**Background**

Owners of small gardens want somewhere for four adults to eat outdoors. The table stays outside all year, on grass or paving, in rain, sun and frost. Fixed seats get in the way of mowing and hold puddles. We want a picnic table with built-in seating, sold as a flat pack, at 3,000 a year.

**Goals**

- Four adults, two on each side, with at least 600 mm of seat each.
- Seat 400 to 500 mm above the ground; table surface 270 to 330 mm above the seat; at least 210 mm for thighs anywhere along the table's edge.
- Each side carries 2,000 N and the table surface 450 N. The table withstands a 350 N push along its length.
- No foot lifts with two 100 kg adults on one side and nobody opposite, even when they sit at the seat's outer edge.
- Each side's seating can be cleared out of the way, leaving an opening at least 900 mm wide for a mower where the seat was. This takes one person, no tools and at most 50 N. The seating stays attached to the table, and stays clear by itself.
- Rain drains from all surfaces. No gap in them is wider than 15 mm.

**Constraints**

- In use it fits a patio of 1,800 x 1,600 mm.
- No packed item is longer than 1,800 mm or wider than 850 mm.
- Mass at most 35 kg, so that two people can move it.
- The buyer assembles it with hand tools.
- Cost ex works, packed, at most 70 euros.

Materials, processes and suppliers are open.

## Design

**What the sitters do to the table**

Two heavy adults on one side are the governing case. I design for 2,250 N a bench, 500 N on the top and a 400 N push along it, which leaves a margin over the brief.

At 700 mm a person the benches are 1,400 mm long. The seat stands 450 mm high. Another 280 mm brings me to the underside of the top, and a 20 mm top ends at 750 mm. A top 750 mm wide, a 223 mm gap to step into on each side and two 202 mm benches make 1,600 mm across.

**Feet under the sitters**

Upright legs at the top's edges would have their toes 375 mm from the middle. The middle of a seat is at 699 mm. The sitters then tip the table with 2,250 N x 0.324 m = 729 N·m, against 304 N x 0.375 m = 114 N·m from its weight.

So each end is an A-frame: two splayed legs, a beam across them that carries both benches, and a pair of cleats joining their heads. The toes reach 780 mm. Even at the seat's outer edge, 800 mm out, the sitters tip with only 2,250 x 0.020 = 45 N·m against 304 x 0.78 = 237 N·m.

Bare end grain on wet ground would soak up water and rot, so each foot stands on a plastic pad 8 mm thick. The pad reaches out to the toe, and its two screws are sunk 3 mm to stay clear of the paving.

**Clearing the seats**

Lift-off benches would not stay attached. Benches sliding inward along the beams would meet the legs after about 136 mm. I hinge them instead. Each bench has two arms that reach inward to pivot bolts in the beams. It swings up through 127 degrees and lies flat against the legs.

This settles the lean of 37 degrees. At 30 degrees with the same toes, the pivot would have to stand 603 mm out for the seat to lie flat. That is under the seat, whose inner edge is at 598 mm, and this edge would turn down into the beam. At 37 degrees the pivot is at 537 mm and the edge stays clear of the beam, by about 1 mm when the bench is fully folded. Wet wood can swell that much, so the slat's edge needs a larger radius.

In use the slats rest directly on the beams, so the pivots do not carry the sitters. A bench weighs about 4.1 kg at 500 kg/m³, with its centre 158 mm from the pivot. Lifting at the outer edge, 263 mm out, takes 40 N x 158 / 263 = 24 N. Folded, its centre of mass is well past the balance point, so it stays up by itself.

**Pine, and how thick**

The table holds about 0.059 m³ of timber. At an assumed 400 euros a cubic metre, planed pine costs 24 euros. Larch lasts longer outdoors, but at about twice the price it takes 47 of the 70 euros before hardware, work and packing. I choose pine, left for the buyer to stain.

Each 95 x 28 mm seat slat takes 1,125 N over the 1,130 mm between the beams. The moment is 1,125 x 1,130 / 8 = 159 N·m. With the pilot holes taken off, the section modulus is 11,700 mm³ and the stress 13.6 N/mm². Construction pine is rated at about 18 to 24 N/mm² before safety factors. A 20 mm slat would reach 27 N/mm², so the seats are 28 mm thick. A centre cleat makes the two slats share a load. At the seat's outer edge the outer slat takes more, up to 27 N/mm² if alone, so the cleat's share must be worked out and the slats thickened if need be.

The top carries far less: 500 N spread over its six 20 mm slats gives 500 x 1,046 / 8 = 65 N·m, or 1.5 N/mm². Its slats are 115 mm wide. All gaps are 12 mm, which drains rain and lets each slat swell separately.

**The beam's overhanging ends**

Half a bench load acts 232 mm outside the outer leg bolt: 1,125 N x 232 mm = 261 N·m. An 85 x 28 mm beam with its 8.5 mm bolt hole has a section modulus of 33,700 mm³, which gives 7.8 N/mm². Legs and beams share this section.

**Corners that cannot turn**

One bolt at each corner would leave the frame free to rack. I use two M8 bolts, 52 mm apart, where each leg crosses the beam and at each leg head. The upper pair sits 56 mm along the grain from the leg's end, and this needs an end cleat 75 mm deep. That depth at the table's edge would leave only 205 mm for thighs, so the cleat's tips are cut to 40 mm, which leaves 240 mm. The legs stop 3 mm below the slats so that they do not prise them up.

The top is not a seat, but people will sit there all the same. With a cleat on one side of the legs only, I estimate that 100 kg on the top's edge over one frame would bring a leg-head bolt to about its yield load. So the leg heads stand between two cleats of the same outline. Each bolt then carries its load across two planes instead of one, which brings it to about half its yield load. The outer cleat bears against the slats but is held by the bolts alone, so it closes up on legs that have swollen or shrunk.

**Pushed from the end**

Four braces run at 45 degrees from the beams to the top. With 200 N at each frame's feet, the pair of braces must supply 200 x 730 / 339 = 430 N horizontally. That is 215 N each, or 304 N along a brace. Wood screws would wear their threads if the buyer retightened them, so M6 screws run into metal inserts. A small glued strip beside each foot positions the brace and carries no load.

**Saws and routers for 3,000 a year**

This volume suits planed stock, crosscut or mitred, with holes from a router. The bush holes are drilled in a jig, and the brace ends and the pilot holes in the legs' feet on an angle plate. The foot pads are sawn from 8 mm polyamide sheet and drilled. The shapes follow from that: straight boards, through holes that let one leg serve left and right, and one seat slat for all four places.

**Hardware**

All bought:

- Twelve M8 x 75 and eight M8 x 100 button-head screws with lock nuts and 40 washers, for frames and pivots. The long ones go through the leg heads.
- Eight M6 x 35 screws with washers and inserts.
- Four flanged plastic bushes, which run on the plain shanks of the pivot bolts.
- Wood screws in two lengths, 40 of 55 mm and 32 of 35 mm. Those in the slats go in from below, so no heads show on top.

**From factory to lawn**

The factory screws together the top and both benches, presses in the bushes, fits the inserts and glues on the strips. The buyer lays the top face down, screws and bolts two legs to each beam, screws a pad under each foot, bolts the frames between the end cleats and the outer cleats and adds the braces. The table is then turned over, the benches are lowered onto the beams, and the pivot bolts go in.

**Check against the brief**

- Seat width: met, 700 mm each.
- Heights: met for the seat, 450 mm, and the table surface, 300 mm above it. Thigh room is 240 mm under the end cleats, but missed at the legs, which rise 87 mm above the seat at the table's edge and leave 193 mm of the 210; they must lean further.
- Bench load, 2,000 N: to be tested. The slats' margin is thin, and boards with large knots near mid-length must be sorted out. I estimate 1.6 kN on the worst frame bolt, against a capacity of at least 2.1 kN.
- Top load and lengthwise push: to be tested; the calculated stresses are low, 1.5 N/mm² in the top and about 5 N/mm² in the beams (215 N x 250 mm on the flat).
- Tipping: met by calculation, 45 against 237 N·m.
- Clearing the seats: met. The opening is 1,039 mm between bolt ends, the lift about 24 N, and the bench stays up by its weight.
- Drainage and gaps: met, 12 mm.
- Outdoors all year: not shown. Stain alone does not stop pine rotting; a preservative and the steel's zinc thickness must be specified.
- Patio: met, 1,600 x 1,400 mm; the benches swing up and inward, so they need no more room.
- Packing: met, longest piece 1,590 mm, widest panel 750 mm.
- Mass: met, 31 kg.
- Hand tools: met, with two hexagon keys, a spanner and a screwdriver.
- Cost: not costed; all but the timber must still be priced against the 70 euros. Pine, simple cuts, repeated pieces and few screw lengths serve it.

Some weak spots remain in the model that follows. One safety need is missed: a child must not be able to pull a folded bench down. A pull of about 18 N does it, and a child can do that with fingers on the beam. Before release each bench needs a catch that engages by itself and opens by hand, at some extra cost. Its kind, its place and the force that opens it have still to be worked out, and the model has no catch. The top tilts slightly when only one bench is loaded. Because people will sit on the top, it must also be tested before release with a sitter's load over a frame and at mid-length.

design.py (build123d, millimetres) builds the pieces and their assembly, and ends with product, the parts list, where each made piece names the folder of its shop programs. Its other words: bodies: what moves as one, the first standing still; joins: how the copies of a body hold; joints: a tree, each at 0 in the pose drawn; holds_by: the pair that keeps a setting, or hand, or load; stops: copies that meet at the end of a range; order: each copy with the way it comes from, and how far; show: about six seconds of the product at work; carries: the load of its use; yearly: how many are made in a year; spec: the ratings, loads, sizes and flows of such a product.

FILE: design.py
"""A-frame picnic table in planed softwood, with two benches that fold up against the legs."""
from math import cos, radians, sin, sqrt, tan

from build123d import *


WIDTH, LENGTH, HEIGHT = 1600, 1400, 750
KNEE_ROOM = 280
BENCH_LOAD, TOP_LOAD, END_PUSH = 2250, 500, 400  # newtons

BOARD_T = 28  # seat slats and all frame timber
BOARD_W = 85  # legs and beams
BATTEN_W = 40  # bench arms, braces and the tips of the end cleats
CLEAT_W = 75  # end cleats, where the legs are bolted on
TIE_T = 20  # centre cleats
TOP_SLAT_W, TOP_SLAT_T = 115, 20
SEAT_SLAT_W = 95
EASE = 3  # radius on all long edges

# Top and benches
GAP = 12
CORNER_R = 20
TOP_PITCH = TOP_SLAT_W + GAP
TOP_Z = HEIGHT - TOP_SLAT_T  # underside of the top
SEAT_Z = TOP_Z - KNEE_ROOM
SEAT_PITCH = SEAT_SLAT_W + GAP
SEAT_X = WIDTH / 2 - SEAT_SLAT_W - GAP / 2  # middle of a bench
CLEAT_L, CLEAT_R = 740, 28
CLEAT_TIP, CLEAT_TAPER = 65, 25  # length of an end cleat's tip, and the slope from there to its full depth
SEAT_CLEAT_L = 190

# End frames
FRAME_Y = 565  # where beam and legs meet
LEAN = 37  # legs, from upright
TOE_X = 780
LEG_GAP = 3  # under the slats, so that a leg cannot prise them up and its end grain dries
LEG_TOP = TOP_Z - LEG_GAP
PAD_L, PAD_T, PAD_SINK = 113, 8, 3  # plastic pads under the feet, and how deep their screws' heads lie
PAD_X = TOE_X - PAD_L / 2
PAD_SCREWS = (-35, 5)  # from the pad's middle, so that the screws stay inside the leaning leg
LEG_L = (LEG_TOP - PAD_T) / cos(radians(LEAN))
LEG_MID = (LEG_TOP + PAD_T) / 2
BEAM_L = 1590
UNDERCUT = 18  # ends of beams and bench arms
BEAM_TOP = SEAT_Z - BOARD_T
BEAM_Z = BEAM_TOP - BOARD_W / 2
CLEAT_Y = FRAME_Y - 1.5 * BOARD_T
OUTER_CLEAT_Y = FRAME_Y + BOARD_T / 2  # the leg heads stand between the two cleats
CLEAT_Z = TOP_Z - CLEAT_W / 2
TOP_BOLT_Z = LEG_TOP - 45  # seven bolt diameters along the grain from the leg's end
LEG_SCREW_Z = BEAM_Z + 27  # a sunk screw above each pair of bolts holds the lap while they go in

# Braces, at 45 degrees from the beams to the second slat from each edge
BRACE_X = 1.5 * TOP_PITCH
BRACE_FOOT = BATTEN_W * sqrt(2)  # length of a mitred face
BRACE_DROP = EASE  # below the beam's top edge
BRACE_RUN = TOP_Z - BEAM_TOP + BRACE_DROP + BRACE_FOOT / 2  # between the middles of the two faces, along and up
BRACE_L = BRACE_RUN * sqrt(2)
POCKET_D, POCKET_GRIP = 13, 20  # flat-bottomed screw pocket, and from its floor to the mitred face
STOP_W, STOP_T = 20, 6  # strip on the beam that locates each brace's foot; it carries no load
STOP_X = BRACE_X - (BOARD_T + STOP_W) / 2

# Button-head socket screws ISO 7380 and washers ISO 7089: M8 in frames and pivots, with lock nuts ISO 10511; M6 in the braces
BOLT_D, BOLT_L, BOLT_THREAD, BOLT_HOLE = 8, 75, 28, 8.5
HEAD_BOLT_L = 100  # through a leg head and both cleats
BOLT_PITCH = 52
BRACE_SCREW_D, BRACE_SCREW_L, BRACE_HOLE = 6, 35, 6.5
HEADS = {8: (14, 4.4, 5, 2.6), 6: (10.5, 3.3, 4, 2.1)}  # across, high, key, depth of the socket
WASHERS, WASHER_T = {8: (16, 8.4), 6: (12, 6.4)}, 1.6  # outside, bore
NUT_AF, NUT_HEX_H, NUT_H, NUT_COLLAR_D = 13, 6.8, 9.2, 12.2

# Screw-in inserts M6 in the beams and top slats take the braces' screws
INSERT_D, INSERT_L, INSERT_LEAD = 12, 15, 3.5
INSERT_KEY, INSERT_SOCKET = 6.2, 4
INSERT_HOLE, INSERT_DEPTH = 9, INSERT_L + 2

# A flanged plastic bush in each bench arm runs on the bolt's plain shank; its flange keeps the arm off the beam
BUSH_BORE, BUSH_D, BUSH_L, FLANGE_D, FLANGE_T = 8.1, 10, 10, 15, 1
BUSH_HOLE = BUSH_D - 0.1

# Countersunk wood screws in two lengths that cannot be confused; those in the slats are driven from below
SCREW_D, SCREW_HEAD = 4, 8
SHORT_SCREW, LONG_SCREW = 35, 55
SCREW_HOLE, PILOT_D, COUNTERBORE_D = 4.5, 2.7, 8.5
COVER = 5  # wood beyond a screw's point
TOP_BITE, SEAT_BITE = TOP_SLAT_T - COVER, BOARD_T - COVER  # thread in a top slat, and in thicker wood
TOP_DEPTH, SEAT_DEPTH = TOP_BITE + 1, SEAT_BITE + 1  # of their pilot holes
CLEAT_SINK, ARM_SINK = CLEAT_W + TOP_BITE - LONG_SCREW, BATTEN_W + SEAT_BITE - LONG_SCREW  # depths of the counterbores
TIE_SINK, BEAM_SINK = TIE_T + SEAT_BITE - SHORT_SCREW, BOARD_T + SEAT_BITE - SHORT_SCREW
FROM_GAP, FROM_RIM = 18, 40  # from a slat's edge beside a gap, and from a rounded edge


def leg_x(z):
    """Middle of a leg at height z."""
    return TOE_X - BOARD_W / 2 / cos(radians(LEAN)) - z * tan(radians(LEAN))


def bolts_x(z):
    """The two bolts through a leg at height z."""
    return [leg_x(z) - BOLT_PITCH / 2, leg_x(z) + BOLT_PITCH / 2]


def mirrored(places):
    return [side * place for side in (1, -1) for place in places]


# The pivot stands so far from the leg that the folded seat lies flat on it.
PIVOT_Z = BEAM_TOP - BATTEN_W / 2
PIVOT_X = leg_x(PIVOT_Z) + (BOARD_W / 2 + SEAT_Z - PIVOT_Z) / cos(radians(LEAN))
PIVOT_PLAY = 1  # between beam and flange, for wet wood to swell
PIVOT_GAP = FLANGE_T + PIVOT_PLAY
FOLD = 90 + LEAN  # swing of a bench
ARM_TAIL = 28  # inward of the pivot
ARM_REACH = BEAM_L / 2 - PIVOT_X
ARM_Y = FRAME_Y - PIVOT_GAP - BOARD_T / 2

# Screw lines across each kind of slat, and across the whole top and a whole bench
INNER_LINES = mirrored([TOP_SLAT_W / 2 - FROM_GAP])
BRACED_LINES = [FROM_GAP - TOP_SLAT_W / 2, leg_x(TOP_BOLT_Z) - BRACE_X]  # the outer one midway between a leg's bolts
EDGE_LINES = [FROM_GAP - TOP_SLAT_W / 2, TOP_SLAT_W / 2 - FROM_RIM]
SEAT_LINES = [FROM_GAP - SEAT_SLAT_W / 2, SEAT_SLAT_W / 2 - FROM_RIM]
TOP_SCREWS = mirrored([n * TOP_PITCH + line for n, lines in ((0.5, INNER_LINES), (1.5, BRACED_LINES), (2.5, EDGE_LINES)) for line in lines])
SEAT_SCREWS = mirrored([SEAT_PITCH / 2 + line for line in SEAT_LINES])

# Holes, each in its own piece's coordinates
TOP_ROWS, SEAT_ROWS = (-CLEAT_Y, 0, CLEAT_Y), (-ARM_Y, 0, ARM_Y)
MIDDLE_PILOTS = [(row, line) for row in TOP_ROWS for line in INNER_LINES]
BRACED_PILOTS = [(row, line) for row in TOP_ROWS for line in BRACED_LINES]
SLAT_INSERTS = [(row, 0) for row in mirrored([FRAME_Y - BRACE_RUN])]
EDGE_PILOTS = [(row, line) for row in TOP_ROWS for line in EDGE_LINES]
SEAT_PILOTS = [(row, line) for row in SEAT_ROWS for line in SEAT_LINES]
LEG_PLACE = Pos(leg_x(LEG_MID), 0, LEG_MID) * Rot(0, 90 - LEAN, 0)
LEG_BOLTS = [(LEG_PLACE.inverse() * Pos(x, 0, z)).position for z in (BEAM_Z, TOP_BOLT_Z) for x in bolts_x(z)]
LEG_PILOT = (LEG_PLACE.inverse() * Pos(leg_x(BEAM_Z), 0, LEG_SCREW_Z)).position
FOOT_PILOTS = [LEG_PLACE.inverse() * Pos(PAD_X + x, 0, PAD_T) for x in PAD_SCREWS]
BEAM_BOLTS = [(x, 0) for x in mirrored(bolts_x(BEAM_Z))] + [(x, PIVOT_Z - BEAM_Z) for x in mirrored([PIVOT_X])]
BEAM_SCREWS = [(x, LEG_SCREW_Z - BEAM_Z) for x in mirrored([leg_x(BEAM_Z)])]
BEAM_INSERTS = [(x, TOP_Z - BRACE_RUN - BEAM_Z) for x in mirrored([BRACE_X])]
CLEAT_BOLTS = [(x, TOP_BOLT_Z - CLEAT_Z) for x in mirrored(bolts_x(TOP_BOLT_Z))]
ARM_SCREWS = [SEAT_X - PIVOT_X + x for x in SEAT_SCREWS]
HEAD_POCKET, FOOT_POCKET = (Pos(end * BRACE_L / 2, 0, 0) * Rot(0, -end * 135, 0) * Pos(0, 0, POCKET_GRIP) for end in (1, -1))

STANDING = (Align.CENTER, Align.CENTER, Align.MIN)


def board(length, wide, high):
    """Planed stock along X, centred on the origin."""
    with BuildPart() as stock:
        with BuildSketch(Plane.YZ):
            RectangleRounded(wide, high, EASE)
        extrude(amount=length / 2, both=True)
    return stock.part


def underside(high):
    return Plane((0, 0, -high / 2), x_dir=(1, 0, 0), z_dir=(0, 0, -1))


def screw_holes(face, places, sink=0):
    """Countersunk clearance holes in the piece that is being built; the heads lie so far below the face."""
    with Locations(face), Locations(places):
        if sink:
            Hole(COUNTERBORE_D / 2, sink)
        with Locations((0, 0, -sink)):
            CounterSinkHole(SCREW_HOLE / 2, SCREW_HEAD / 2, counter_sink_angle=90)


def slat(wide, thick, pilots, depth, rounded=False):
    """A slat with pilot holes underneath; its +Y corners may be rounded."""
    with BuildPart() as piece:
        add(board(LENGTH, wide, thick))
        if rounded:
            with BuildSketch() as plan:
                Rectangle(LENGTH, wide)
                fillet(plan.vertices().group_by(Axis.Y)[-1], CORNER_R)
            extrude(amount=thick, both=True, mode=Mode.INTERSECT)
        with Locations([(x, y, -thick / 2) for x, y in pilots]):
            Hole(PILOT_D / 2, depth)
    return piece.part


def make_middle_slat():
    return slat(TOP_SLAT_W, TOP_SLAT_T, MIDDLE_PILOTS, TOP_DEPTH)


def make_braced_slat():
    with BuildPart() as piece:
        add(slat(TOP_SLAT_W, TOP_SLAT_T, BRACED_PILOTS, TOP_DEPTH))
        with Locations([(x, y, -TOP_SLAT_T / 2) for x, y in SLAT_INSERTS]):  # for the braces' upper ends
            Hole(INSERT_HOLE / 2, INSERT_DEPTH)
    return piece.part


def make_edge_slat():
    return slat(TOP_SLAT_W, TOP_SLAT_T, EDGE_PILOTS, TOP_DEPTH, rounded=True)


def make_seat_slat():
    return slat(SEAT_SLAT_W, BOARD_T, SEAT_PILOTS, SEAT_DEPTH, rounded=True)


def centre_cleat(length, screws, sink=0):
    with BuildPart() as cleat:
        add(board(length, BOARD_T, TIE_T))
        screw_holes(underside(TIE_T), [(x, 0) for x in screws], sink)
    return cleat.part


def make_top_cleat():
    return centre_cleat(CLEAT_L, TOP_SCREWS)


def make_seat_cleat():
    return centre_cleat(SEAT_CLEAT_L, SEAT_SCREWS, TIE_SINK)


def head_cleat(screws=()):
    """A cleat beside the leg heads, with or without screw holes for the slats."""
    with BuildPart() as cleat:
        add(board(CLEAT_L, BOARD_T, CLEAT_W))
        if screws:
            screw_holes(underside(CLEAT_W), [(x, 0) for x in screws], CLEAT_SINK)
        with BuildSketch(Plane.XZ) as side:
            with Locations((0, (CLEAT_W - BATTEN_W) / 2)):
                Rectangle(CLEAT_L, BATTEN_W)
            fillet(side.vertices().group_by(Axis.Y)[0], CLEAT_R)
            with Locations((0, -BATTEN_W / 2)):
                Trapezoid(CLEAT_L - 2 * CLEAT_TIP, CLEAT_W - BATTEN_W, CLEAT_TAPER, rotation=180)
        extrude(amount=BOARD_T, both=True, mode=Mode.INTERSECT)
        with Locations(Plane.XZ), Locations(CLEAT_BOLTS):  # for the leg tops
            Hole(BOLT_HOLE / 2)
    return cleat.part


def make_end_cleat():
    return head_cleat(TOP_SCREWS)


def make_outer_cleat():
    return head_cleat()


def make_leg():
    """Foot toward +X; both cuts are parallel."""
    with BuildPart() as leg:
        add(board(LEG_L + BOARD_W, BOARD_T, BOARD_W))
        for end in (1, -1):
            split(bisect_by=Plane((end * LEG_L / 2, 0, 0), z_dir=(-end * cos(radians(LEAN)), 0, end * sin(radians(LEAN)))))
        with Locations(Plane.XZ), Locations([(at.X, at.Z) for at in LEG_BOLTS]):
            Hole(BOLT_HOLE / 2)
        with Locations(Plane.XZ), Locations((LEG_PILOT.X, LEG_PILOT.Z)):  # through, so that one leg serves left and right
            Hole(PILOT_D / 2)
        with Locations(*FOOT_PILOTS):  # for the pad's screws
            Hole(PILOT_D / 2, PAD_SINK + SHORT_SCREW - PAD_T + 1)
    return leg.part


def make_foot_pad():
    with BuildPart() as pad:
        Box(PAD_L, BOARD_T, PAD_T)
        screw_holes(underside(PAD_T), [(x, 0) for x in PAD_SCREWS], PAD_SINK)
    return pad.part


def make_beam():
    """The +Y face takes the legs and braces."""
    with BuildPart() as beam:
        add(board(BEAM_L, BOARD_T, BOARD_W))
        with BuildSketch(Plane.XZ):
            Trapezoid(BEAM_L, BOARD_W, 90 - UNDERCUT, rotation=180)
        extrude(amount=BOARD_T, both=True, mode=Mode.INTERSECT)
        with Locations(Plane.XZ), Locations(BEAM_BOLTS):
            Hole(BOLT_HOLE / 2)
        with Locations(Plane.XZ.offset(-BOARD_T / 2)), Locations(BEAM_INSERTS):
            Hole(INSERT_HOLE / 2, INSERT_DEPTH)
        screw_holes(Plane.XZ.offset(BOARD_T / 2), BEAM_SCREWS, BEAM_SINK)
    return beam.part


def make_bench_arm():
    """The pivot is at the origin."""
    with BuildPart() as arm:
        add(Pos((ARM_REACH - ARM_TAIL) / 2, 0, 0) * board(ARM_REACH + ARM_TAIL, BOARD_T, BATTEN_W))
        split(bisect_by=Plane((ARM_REACH, 0, BATTEN_W / 2), z_dir=(-cos(radians(UNDERCUT)), 0, sin(radians(UNDERCUT)))))
        with Locations(Plane.XZ):
            Hole(BUSH_HOLE / 2)
        screw_holes(underside(BATTEN_W), [(x, 0) for x in ARM_SCREWS], ARM_SINK)
    return arm.part


def make_brace():
    """Both ends are alike; the screw pockets are square to the mitred faces."""
    with BuildPart() as brace:
        add(board(BRACE_L + BATTEN_W, BOARD_T, BATTEN_W))
        with BuildSketch(Plane.XZ):
            Trapezoid(BRACE_L + BATTEN_W, BATTEN_W, 45)
        extrude(amount=BOARD_T, both=True, mode=Mode.INTERSECT)
        with Locations(HEAD_POCKET, FOOT_POCKET):
            Hole(BRACE_HOLE / 2, BATTEN_W)
            Cylinder(POCKET_D / 2, BATTEN_W, align=STANDING, mode=Mode.SUBTRACT)
    return brace.part


def make_brace_stop():
    with BuildPart() as stop:
        Box(BOARD_W, STOP_W, STOP_T)
    return stop.part


def make_bolt(d, length):
    across, high, key, socket = HEADS[d]
    with BuildPart() as bolt:
        Cylinder(across / 2, high, align=STANDING)
        fillet(bolt.edges().sort_by(Axis.Z)[-1], 0.85 * high)
        with Locations((0, 0, -length)):
            Cylinder(d / 2, length, align=STANDING)
        chamfer(bolt.edges().sort_by(Axis.Z)[0], d / 10)
        with BuildSketch(Plane.XY.offset(high)):
            RegularPolygon(key / 2, 6, major_radius=False)
        extrude(amount=-socket, mode=Mode.SUBTRACT)
    return bolt.part


def make_washer(d):
    outside, bore = WASHERS[d]
    with BuildPart() as washer:
        Cylinder(outside / 2, WASHER_T, align=STANDING)
        Hole(bore / 2)
    return washer.part


def make_insert():
    with BuildPart() as insert:
        with Locations((0, 0, -INSERT_L)):
            Cylinder(INSERT_D / 2, INSERT_L, align=STANDING)
        Hole(BRACE_SCREW_D / 2)
        with BuildSketch():
            RegularPolygon(INSERT_KEY / 2, 6, major_radius=False)
        extrude(amount=-INSERT_SOCKET, mode=Mode.SUBTRACT)
    return insert.part


def make_bush():
    with BuildPart() as bush:
        Cylinder(FLANGE_D / 2, FLANGE_T, align=STANDING)
        with Locations((0, 0, FLANGE_T - BUSH_L)):
            Cylinder(BUSH_D / 2, BUSH_L, align=STANDING)
        Hole(BUSH_BORE / 2)
    return bush.part


def make_lock_nut():
    with BuildPart() as nut:
        with BuildSketch():
            RegularPolygon(NUT_AF / 2, 6, major_radius=False)
        extrude(amount=NUT_HEX_H)
        Cylinder(NUT_COLLAR_D / 2, NUT_H, align=STANDING)
        Hole(BOLT_D / 2)
    return nut.part


def make_screw(length):
    head, shank = SCREW_HEAD / 2, SCREW_D / 2
    with BuildPart() as screw:
        with BuildSketch(Plane.XZ):
            Polygon((0, 0), (0, -length), (0.15, -length), (shank, 1.2 * SCREW_D - length), (shank, shank - head), (head, 0), align=None)
        revolve()
    return screw.part


if __name__ == "__main__":
    middle_slat, braced_slat, edge_slat, seat_slat = make_middle_slat(), make_braced_slat(), make_edge_slat(), make_seat_slat()
    end_cleat, seat_cleat, arm = make_end_cleat(), make_seat_cleat(), make_bench_arm()
    leg, beam, brace, brace_stop = make_leg(), make_beam(), make_brace(), make_brace_stop()
    bolt, washer, nut, bush = make_bolt(BOLT_D, BOLT_L), make_washer(BOLT_D), make_lock_nut(), make_bush()
    brace_screw, brace_washer, insert = make_bolt(BRACE_SCREW_D, BRACE_SCREW_L), make_washer(BRACE_SCREW_D), make_insert()
    short_screw, long_screw = make_screw(SHORT_SCREW), make_screw(LONG_SCREW)
    outer_cleat, head_bolt, foot_pad = make_outer_cleat(), make_bolt(BOLT_D, HEAD_BOLT_L), make_foot_pad()

    halves = [Rot(0, 0, 0), Rot(0, 0, 180)]  # right then left side; near then far end
    lengthwise, upward, inward = Rot(0, 0, -90), Rot(180, 0, 0), Rot(-90, 0, 0)
    top_z, seat_z = TOP_Z + TOP_SLAT_T / 2, SEAT_Z - BOARD_T / 2
    braces = [half * Pos(x, BRACE_RUN / 2 - FRAME_Y, TOP_Z - BRACE_RUN / 2) * Rot(45, 0, 90) for half in halves for x in mirrored([BRACE_X])]
    pockets = [place * pocket for pocket in (HEAD_POCKET, FOOT_POCKET) for place in braces]
    # Bolt lines start on the outer face of the wood and point inward.
    laps = [half * Pos(x, -FRAME_Y - BOARD_T, BEAM_Z) * inward for half in halves for x in mirrored(bolts_x(BEAM_Z))]
    leg_heads = [half * Pos(x, -FRAME_Y - BOARD_T, TOP_BOLT_Z) * inward for half in halves for x in mirrored(bolts_x(TOP_BOLT_Z))]
    pivots = [half * Pos(x, -FRAME_Y - BOARD_T, PIVOT_Z) * inward for half in halves for x in mirrored([PIVOT_X])]
    lap_grip, head_grip, pivot_grip = 2 * BOARD_T, 3 * BOARD_T, 2 * BOARD_T + PIVOT_GAP
    frame_starts = [place * Pos(0, 0, -WASHER_T) for place in laps + leg_heads]
    frame_ends = [place * Pos(0, 0, lap_grip) for place in laps] + [place * Pos(0, 0, head_grip) for place in leg_heads]

    assembly = Compound(children=[
        *[half * Pos(0.5 * TOP_PITCH, 0, top_z) * lengthwise * middle_slat for half in halves],  # Middle slat
        *[half * Pos(BRACE_X, 0, top_z) * lengthwise * braced_slat for half in halves],  # Braced slat
        *[half * Pos(2.5 * TOP_PITCH, 0, top_z) * lengthwise * edge_slat for half in halves],  # Edge slat
        *[half * Pos(0, -CLEAT_Y, CLEAT_Z) * end_cleat for half in halves],  # End cleat
        *[half * Pos(0, -OUTER_CLEAT_Y, CLEAT_Z) * outer_cleat for half in halves],  # Outer cleat
        Location((0, 0, TOP_Z - TIE_T / 2)) * make_top_cleat(),  # Top cleat-1
        *[half * Pos(0, -FRAME_Y - BOARD_T / 2, BEAM_Z) * beam for half in halves],  # Beam
        *[half * Pos(0, BOARD_T / 2 - FRAME_Y, 0) * side * LEG_PLACE * leg for half in halves for side in halves],  # Leg
        *[half * Pos(0, BOARD_T / 2 - FRAME_Y, 0) * side * Pos(PAD_X, 0, PAD_T / 2) * foot_pad for half in halves for side in halves],  # Foot pad
        *[place * brace for place in braces],  # Brace
        *[half * Pos(x, STOP_T / 2 - FRAME_Y, BEAM_Z) * inward * lengthwise * brace_stop for half in halves for x in mirrored([STOP_X])],  # Brace stop
        *[half * Pos(SEAT_X, 0, seat_z) * side * Pos(SEAT_PITCH / 2, 0, 0) * lengthwise * seat_slat for half in halves for side in halves],  # Seat slat
        *[half * Pos(PIVOT_X, y, PIVOT_Z) * arm for half in halves for y in mirrored([ARM_Y])],  # Bench arm
        *[half * Pos(SEAT_X, 0, BEAM_TOP - TIE_T / 2) * seat_cleat for half in halves],  # Seat cleat
        *[place * Pos(0, 0, -WASHER_T) * upward * bolt for place in laps],  # Bolt
        *[place * Pos(0, 0, -WASHER_T) * upward * head_bolt for place in leg_heads],  # Head bolt
        *[place * washer for place in frame_starts + frame_ends],  # Washer
        *[place * Pos(0, 0, WASHER_T) * nut for place in frame_ends],  # Nut
        *[place * Pos(0, 0, -WASHER_T) * upward * bolt for place in pivots],  # Pivot bolt
        *[half * Pos(PIVOT_X, 0, PIVOT_Z) * side * Pos(0, FRAME_Y - PIVOT_GAP, 0) * inward * bush for half in halves for side in halves],  # Pivot bush
        *[place * Pos(0, 0, z) * washer for z in (-WASHER_T, pivot_grip) for place in pivots],  # Pivot washer
        *[place * Pos(0, 0, pivot_grip + WASHER_T) * nut for place in pivots],  # Pivot nut
        *[Pos(x, y, TOP_Z - CLEAT_W + CLEAT_SINK) * upward * long_screw for y in mirrored([CLEAT_Y]) for x in TOP_SCREWS],  # End cleat screw
        *[Pos(x, 0, TOP_Z - TIE_T) * upward * short_screw for x in TOP_SCREWS],  # Top cleat screw
        *[half * Pos(SEAT_X + x, y, BEAM_TOP - BATTEN_W + ARM_SINK) * upward * long_screw for half in halves for y in mirrored([ARM_Y]) for x in SEAT_SCREWS],  # Arm screw
        *[half * Pos(SEAT_X + x, 0, BEAM_TOP - TIE_T + TIE_SINK) * upward * short_screw for half in halves for x in SEAT_SCREWS],  # Seat cleat screw

        *[half * Pos(x, BEAM_SINK - FRAME_Y - BOARD_T, BEAM_Z + z) * inward * upward * short_screw for half in halves for x, z in BEAM_SCREWS],  # Leg screw
        *[half * Pos(0, BOARD_T / 2 - FRAME_Y, 0) * side * Pos(PAD_X + x, 0, PAD_SINK) * upward * short_screw for half in halves for side in halves for x in PAD_SCREWS],  # Pad screw
        *[place * Pos(0, 0, WASHER_T) * brace_screw for place in pockets[:4]],  # Brace head screw
        *[place * Pos(0, 0, WASHER_T) * brace_screw for place in pockets[4:]],  # Brace foot screw
        *[place * brace_washer for place in pockets],  # Brace washer
        *[place * Pos(0, 0, -POCKET_GRIP) * insert for place in pockets],  # Brace insert
    ])


UP, DOWN = [0, 0, 1], [0, 0, -1]
OUT, IN = ([0, -1, 0], [0, 1, 0]), ([0, 1, 0], [0, -1, 0])  # at the near and the far end


def copies(name, count, n=0):
    """The n-th set of so many copies: those of one bench or one end."""
    return [f"{name}-{n * count + k + 1}" for k in range(count)]


def step(names, way):
    return {"put": names, "from": way, "travel": 100}


def bench_steps(n):
    return [{"put": copies("Seat slat", 2, n)},
            step(copies("Bench arm", 2, n) + copies("Seat cleat", 1, n), DOWN),
            step(copies("Arm screw", 8, n) + copies("Seat cleat screw", 4, n), DOWN),
            *[step([name], way) for name, way in zip(copies("Pivot bush", 2, n), (IN[n], OUT[n]))]]


def bolt_steps(n, end, bolts):
    """Four frame bolts with the n-th set of washers and nuts, at the near (0) or far (1) end."""
    return [step(copies("Washer", 4, n), OUT[end]), step(bolts, OUT[end]),
            step(copies("Washer", 4, n + 4), IN[end]), step(copies("Nut", 4, n), IN[end])]


def end_steps(n):
    frame = [{"put": copies("Beam", 1, n)}, step(copies("Brace insert", 2, n + 2) + copies("Brace stop", 2, n) + copies("Leg", 2, n), IN[n]),
             step(copies("Leg screw", 2, n), OUT[n]), *bolt_steps(n, n, copies("Bolt", 4, n)),
             step(copies("Foot pad", 2, n), DOWN), step(copies("Pad screw", 4, n), DOWN)]
    return [{"group": f"frame {n + 1}", "steps": frame}, step([f"@frame {n + 1}"], DOWN),
            step(copies("Outer cleat", 1, n), OUT[n]), *bolt_steps(n + 2, n, copies("Head bolt", 4, n)),
            step(copies("Brace", 2, n), DOWN), step(copies("Brace washer", 2, n), DOWN), step(copies("Brace head screw", 2, n), DOWN),
            step(copies("Brace washer", 2, n + 2), IN[n]), step(copies("Brace foot screw", 2, n), IN[n])]


def pivot_steps(n):
    return [step(copies("Pivot washer", 2, n), OUT[n]), step(copies("Pivot bolt", 2, n), OUT[n]),
            step(copies("Pivot washer", 2, n + 2), IN[n]), step(copies("Pivot nut", 2, n), IN[n])]


BENCHES = ("right bench", "left bench")
WOODEN = ("Middle slat", "Braced slat", "Edge slat", "End cleat", "Outer cleat", "Top cleat", "Beam", "Leg", "Brace", "Brace stop", "Seat slat", "Bench arm", "Seat cleat")
SCREWS = {"End cleat screw": LONG_SCREW, "Arm screw": LONG_SCREW, "Top cleat screw": SHORT_SCREW, "Seat cleat screw": SHORT_SCREW, "Leg screw": SHORT_SCREW, "Pad screw": SHORT_SCREW}
TOP_SLATS = copies("Middle slat", 2) + copies("Braced slat", 2) + copies("Edge slat", 2)

product = {
    "name": "A-frame picnic table with fold-up benches",
    "yearly": 3000,

    "pieces": {
        **{name: {"folder": name.lower().replace(" ", "_"), "material": "pine", "finish": "pine"} for name in WOODEN},
        **{name: {"bought": f"WOOD {SCREW_D}x{length}"} for name, length in SCREWS.items()},
        **{name: {"bought": f"button head socket screw M{BOLT_D} x {length}, plain shank, {BOLT_THREAD} of thread, zinc steel", "material": "zinc steel", "finish": "zinc steel",
                  "grams": grams, "threads": [{"male": True, "d": BOLT_D, "pitch": 1.25, "from": [0, 0, -length], "to": [0, 0, BOLT_THREAD - length]}]}
           for name, length, grams in (("Bolt", BOLT_L, 31), ("Head bolt", HEAD_BOLT_L, 41), ("Pivot bolt", BOLT_L, 31))},
        **{name: {"bought": f"ISO7089 M{BOLT_D}"} for name in ("Washer", "Pivot washer")},
        **{name: {"bought": f"ISO10511 M{BOLT_D}"} for name in ("Nut", "Pivot nut")},
        **{name: {"bought": f"ISO7380 M{BRACE_SCREW_D}x{BRACE_SCREW_L}", "finish": "zinc steel"} for name in ("Brace head screw", "Brace foot screw")},
        "Brace washer": {"bought": f"ISO7089 M{BRACE_SCREW_D}"},
        "Brace insert": {"bought": "screw-in insert nut for wood M6 x 15, 12 over its wood thread, zinc alloy", "material": "zinc alloy", "finish": "zinc", "grams": 2.1,
                         "threads": [{"male": False, "d": BRACE_SCREW_D, "pitch": 1, "from": [0, 0, -INSERT_L], "to": [0, 0, -INSERT_SOCKET]},
                                     {"male": True, "d": INSERT_D, "pitch": -INSERT_LEAD, "from": [0, 0, 0], "to": [0, 0, -INSERT_L]}]},
        "Pivot bush": {"bought": "flanged plain bush 8 x 10 x 10, flange 15, plastic", "material": "PA6", "finish": "dark grey plastic", "grams": 0.55},
        "Foot pad": {"folder": "foot_pad", "material": "PA6", "finish": "dark grey plastic"},
    },
    "bodies": {"table": ["Beam-1"], **{bench: [name for put in bench_steps(n) for name in put["put"]] for n, bench in enumerate(BENCHES)}},
    "joins": [*[[f"Pivot bush-{k + 1}", f"Bench arm-{k + 1}", "press"] for k in range(4)],
              *[[f"Brace stop-{k + 1}", f"Beam-{k // 2 + 1}", "glue"] for k in range(4)]],  # waterproof
    "joints": [{"name": f"fold {bench}", "type": "hinge", "on": "table", "moves": bench, "at": [side * PIVOT_X, 0, PIVOT_Z],
                "axis": [0, -side, 0], "range": [0, FOLD], "holds_by": "hand"} for bench, side in zip(BENCHES, (1, -1))],
    "stops": [{"joint": "fold right bench", "at": 0, "between": ["Seat slat-1", "Beam-1"]},
              {"joint": "fold right bench", "at": FOLD, "between": ["Seat slat-1", "Leg-1"]},
              {"joint": "fold left bench", "at": 0, "between": ["Seat slat-3", "Beam-1"]},
              {"joint": "fold left bench", "at": FOLD, "between": ["Seat slat-3", "Leg-2"]}],
    # The table is built face down and turned over before the benches go on; the ways are given as it stands
    "order": [
        {"put": TOP_SLATS},
        step(copies("End cleat", 2) + ["Top cleat-1"] + copies("Brace insert", 4), DOWN),
        step(copies("End cleat screw", 24) + copies("Top cleat screw", 12), DOWN),
        *end_steps(0), *end_steps(1),
        *[{"group": bench, "steps": bench_steps(n)} for n, bench in enumerate(BENCHES)],
        *[step([f"@{bench}"], UP) for bench in BENCHES],
        *pivot_steps(0), *pivot_steps(1),
    ],
    "show": [{"move": {"fold right bench": FOLD}, "seconds": 1.5}, {"move": {"fold left bench": FOLD}, "seconds": 1.5},
             {"move": {"fold right bench": 0}, "seconds": 1.5}, {"move": {"fold left bench": 0}, "seconds": 1.5}],
    "carries": [*[{"on": copies("Seat slat", 2, n), "newtons": BENCH_LOAD} for n in (0, 1)], {"on": TOP_SLATS, "newtons": TOP_LOAD}],
    "spec": {"size": [WIDTH, LENGTH, HEIGHT], "grams": 31000, "loads": [{"on": "Middle slat-1", "newtons": END_PUSH, "way": [0, 1, 0]}]},
}
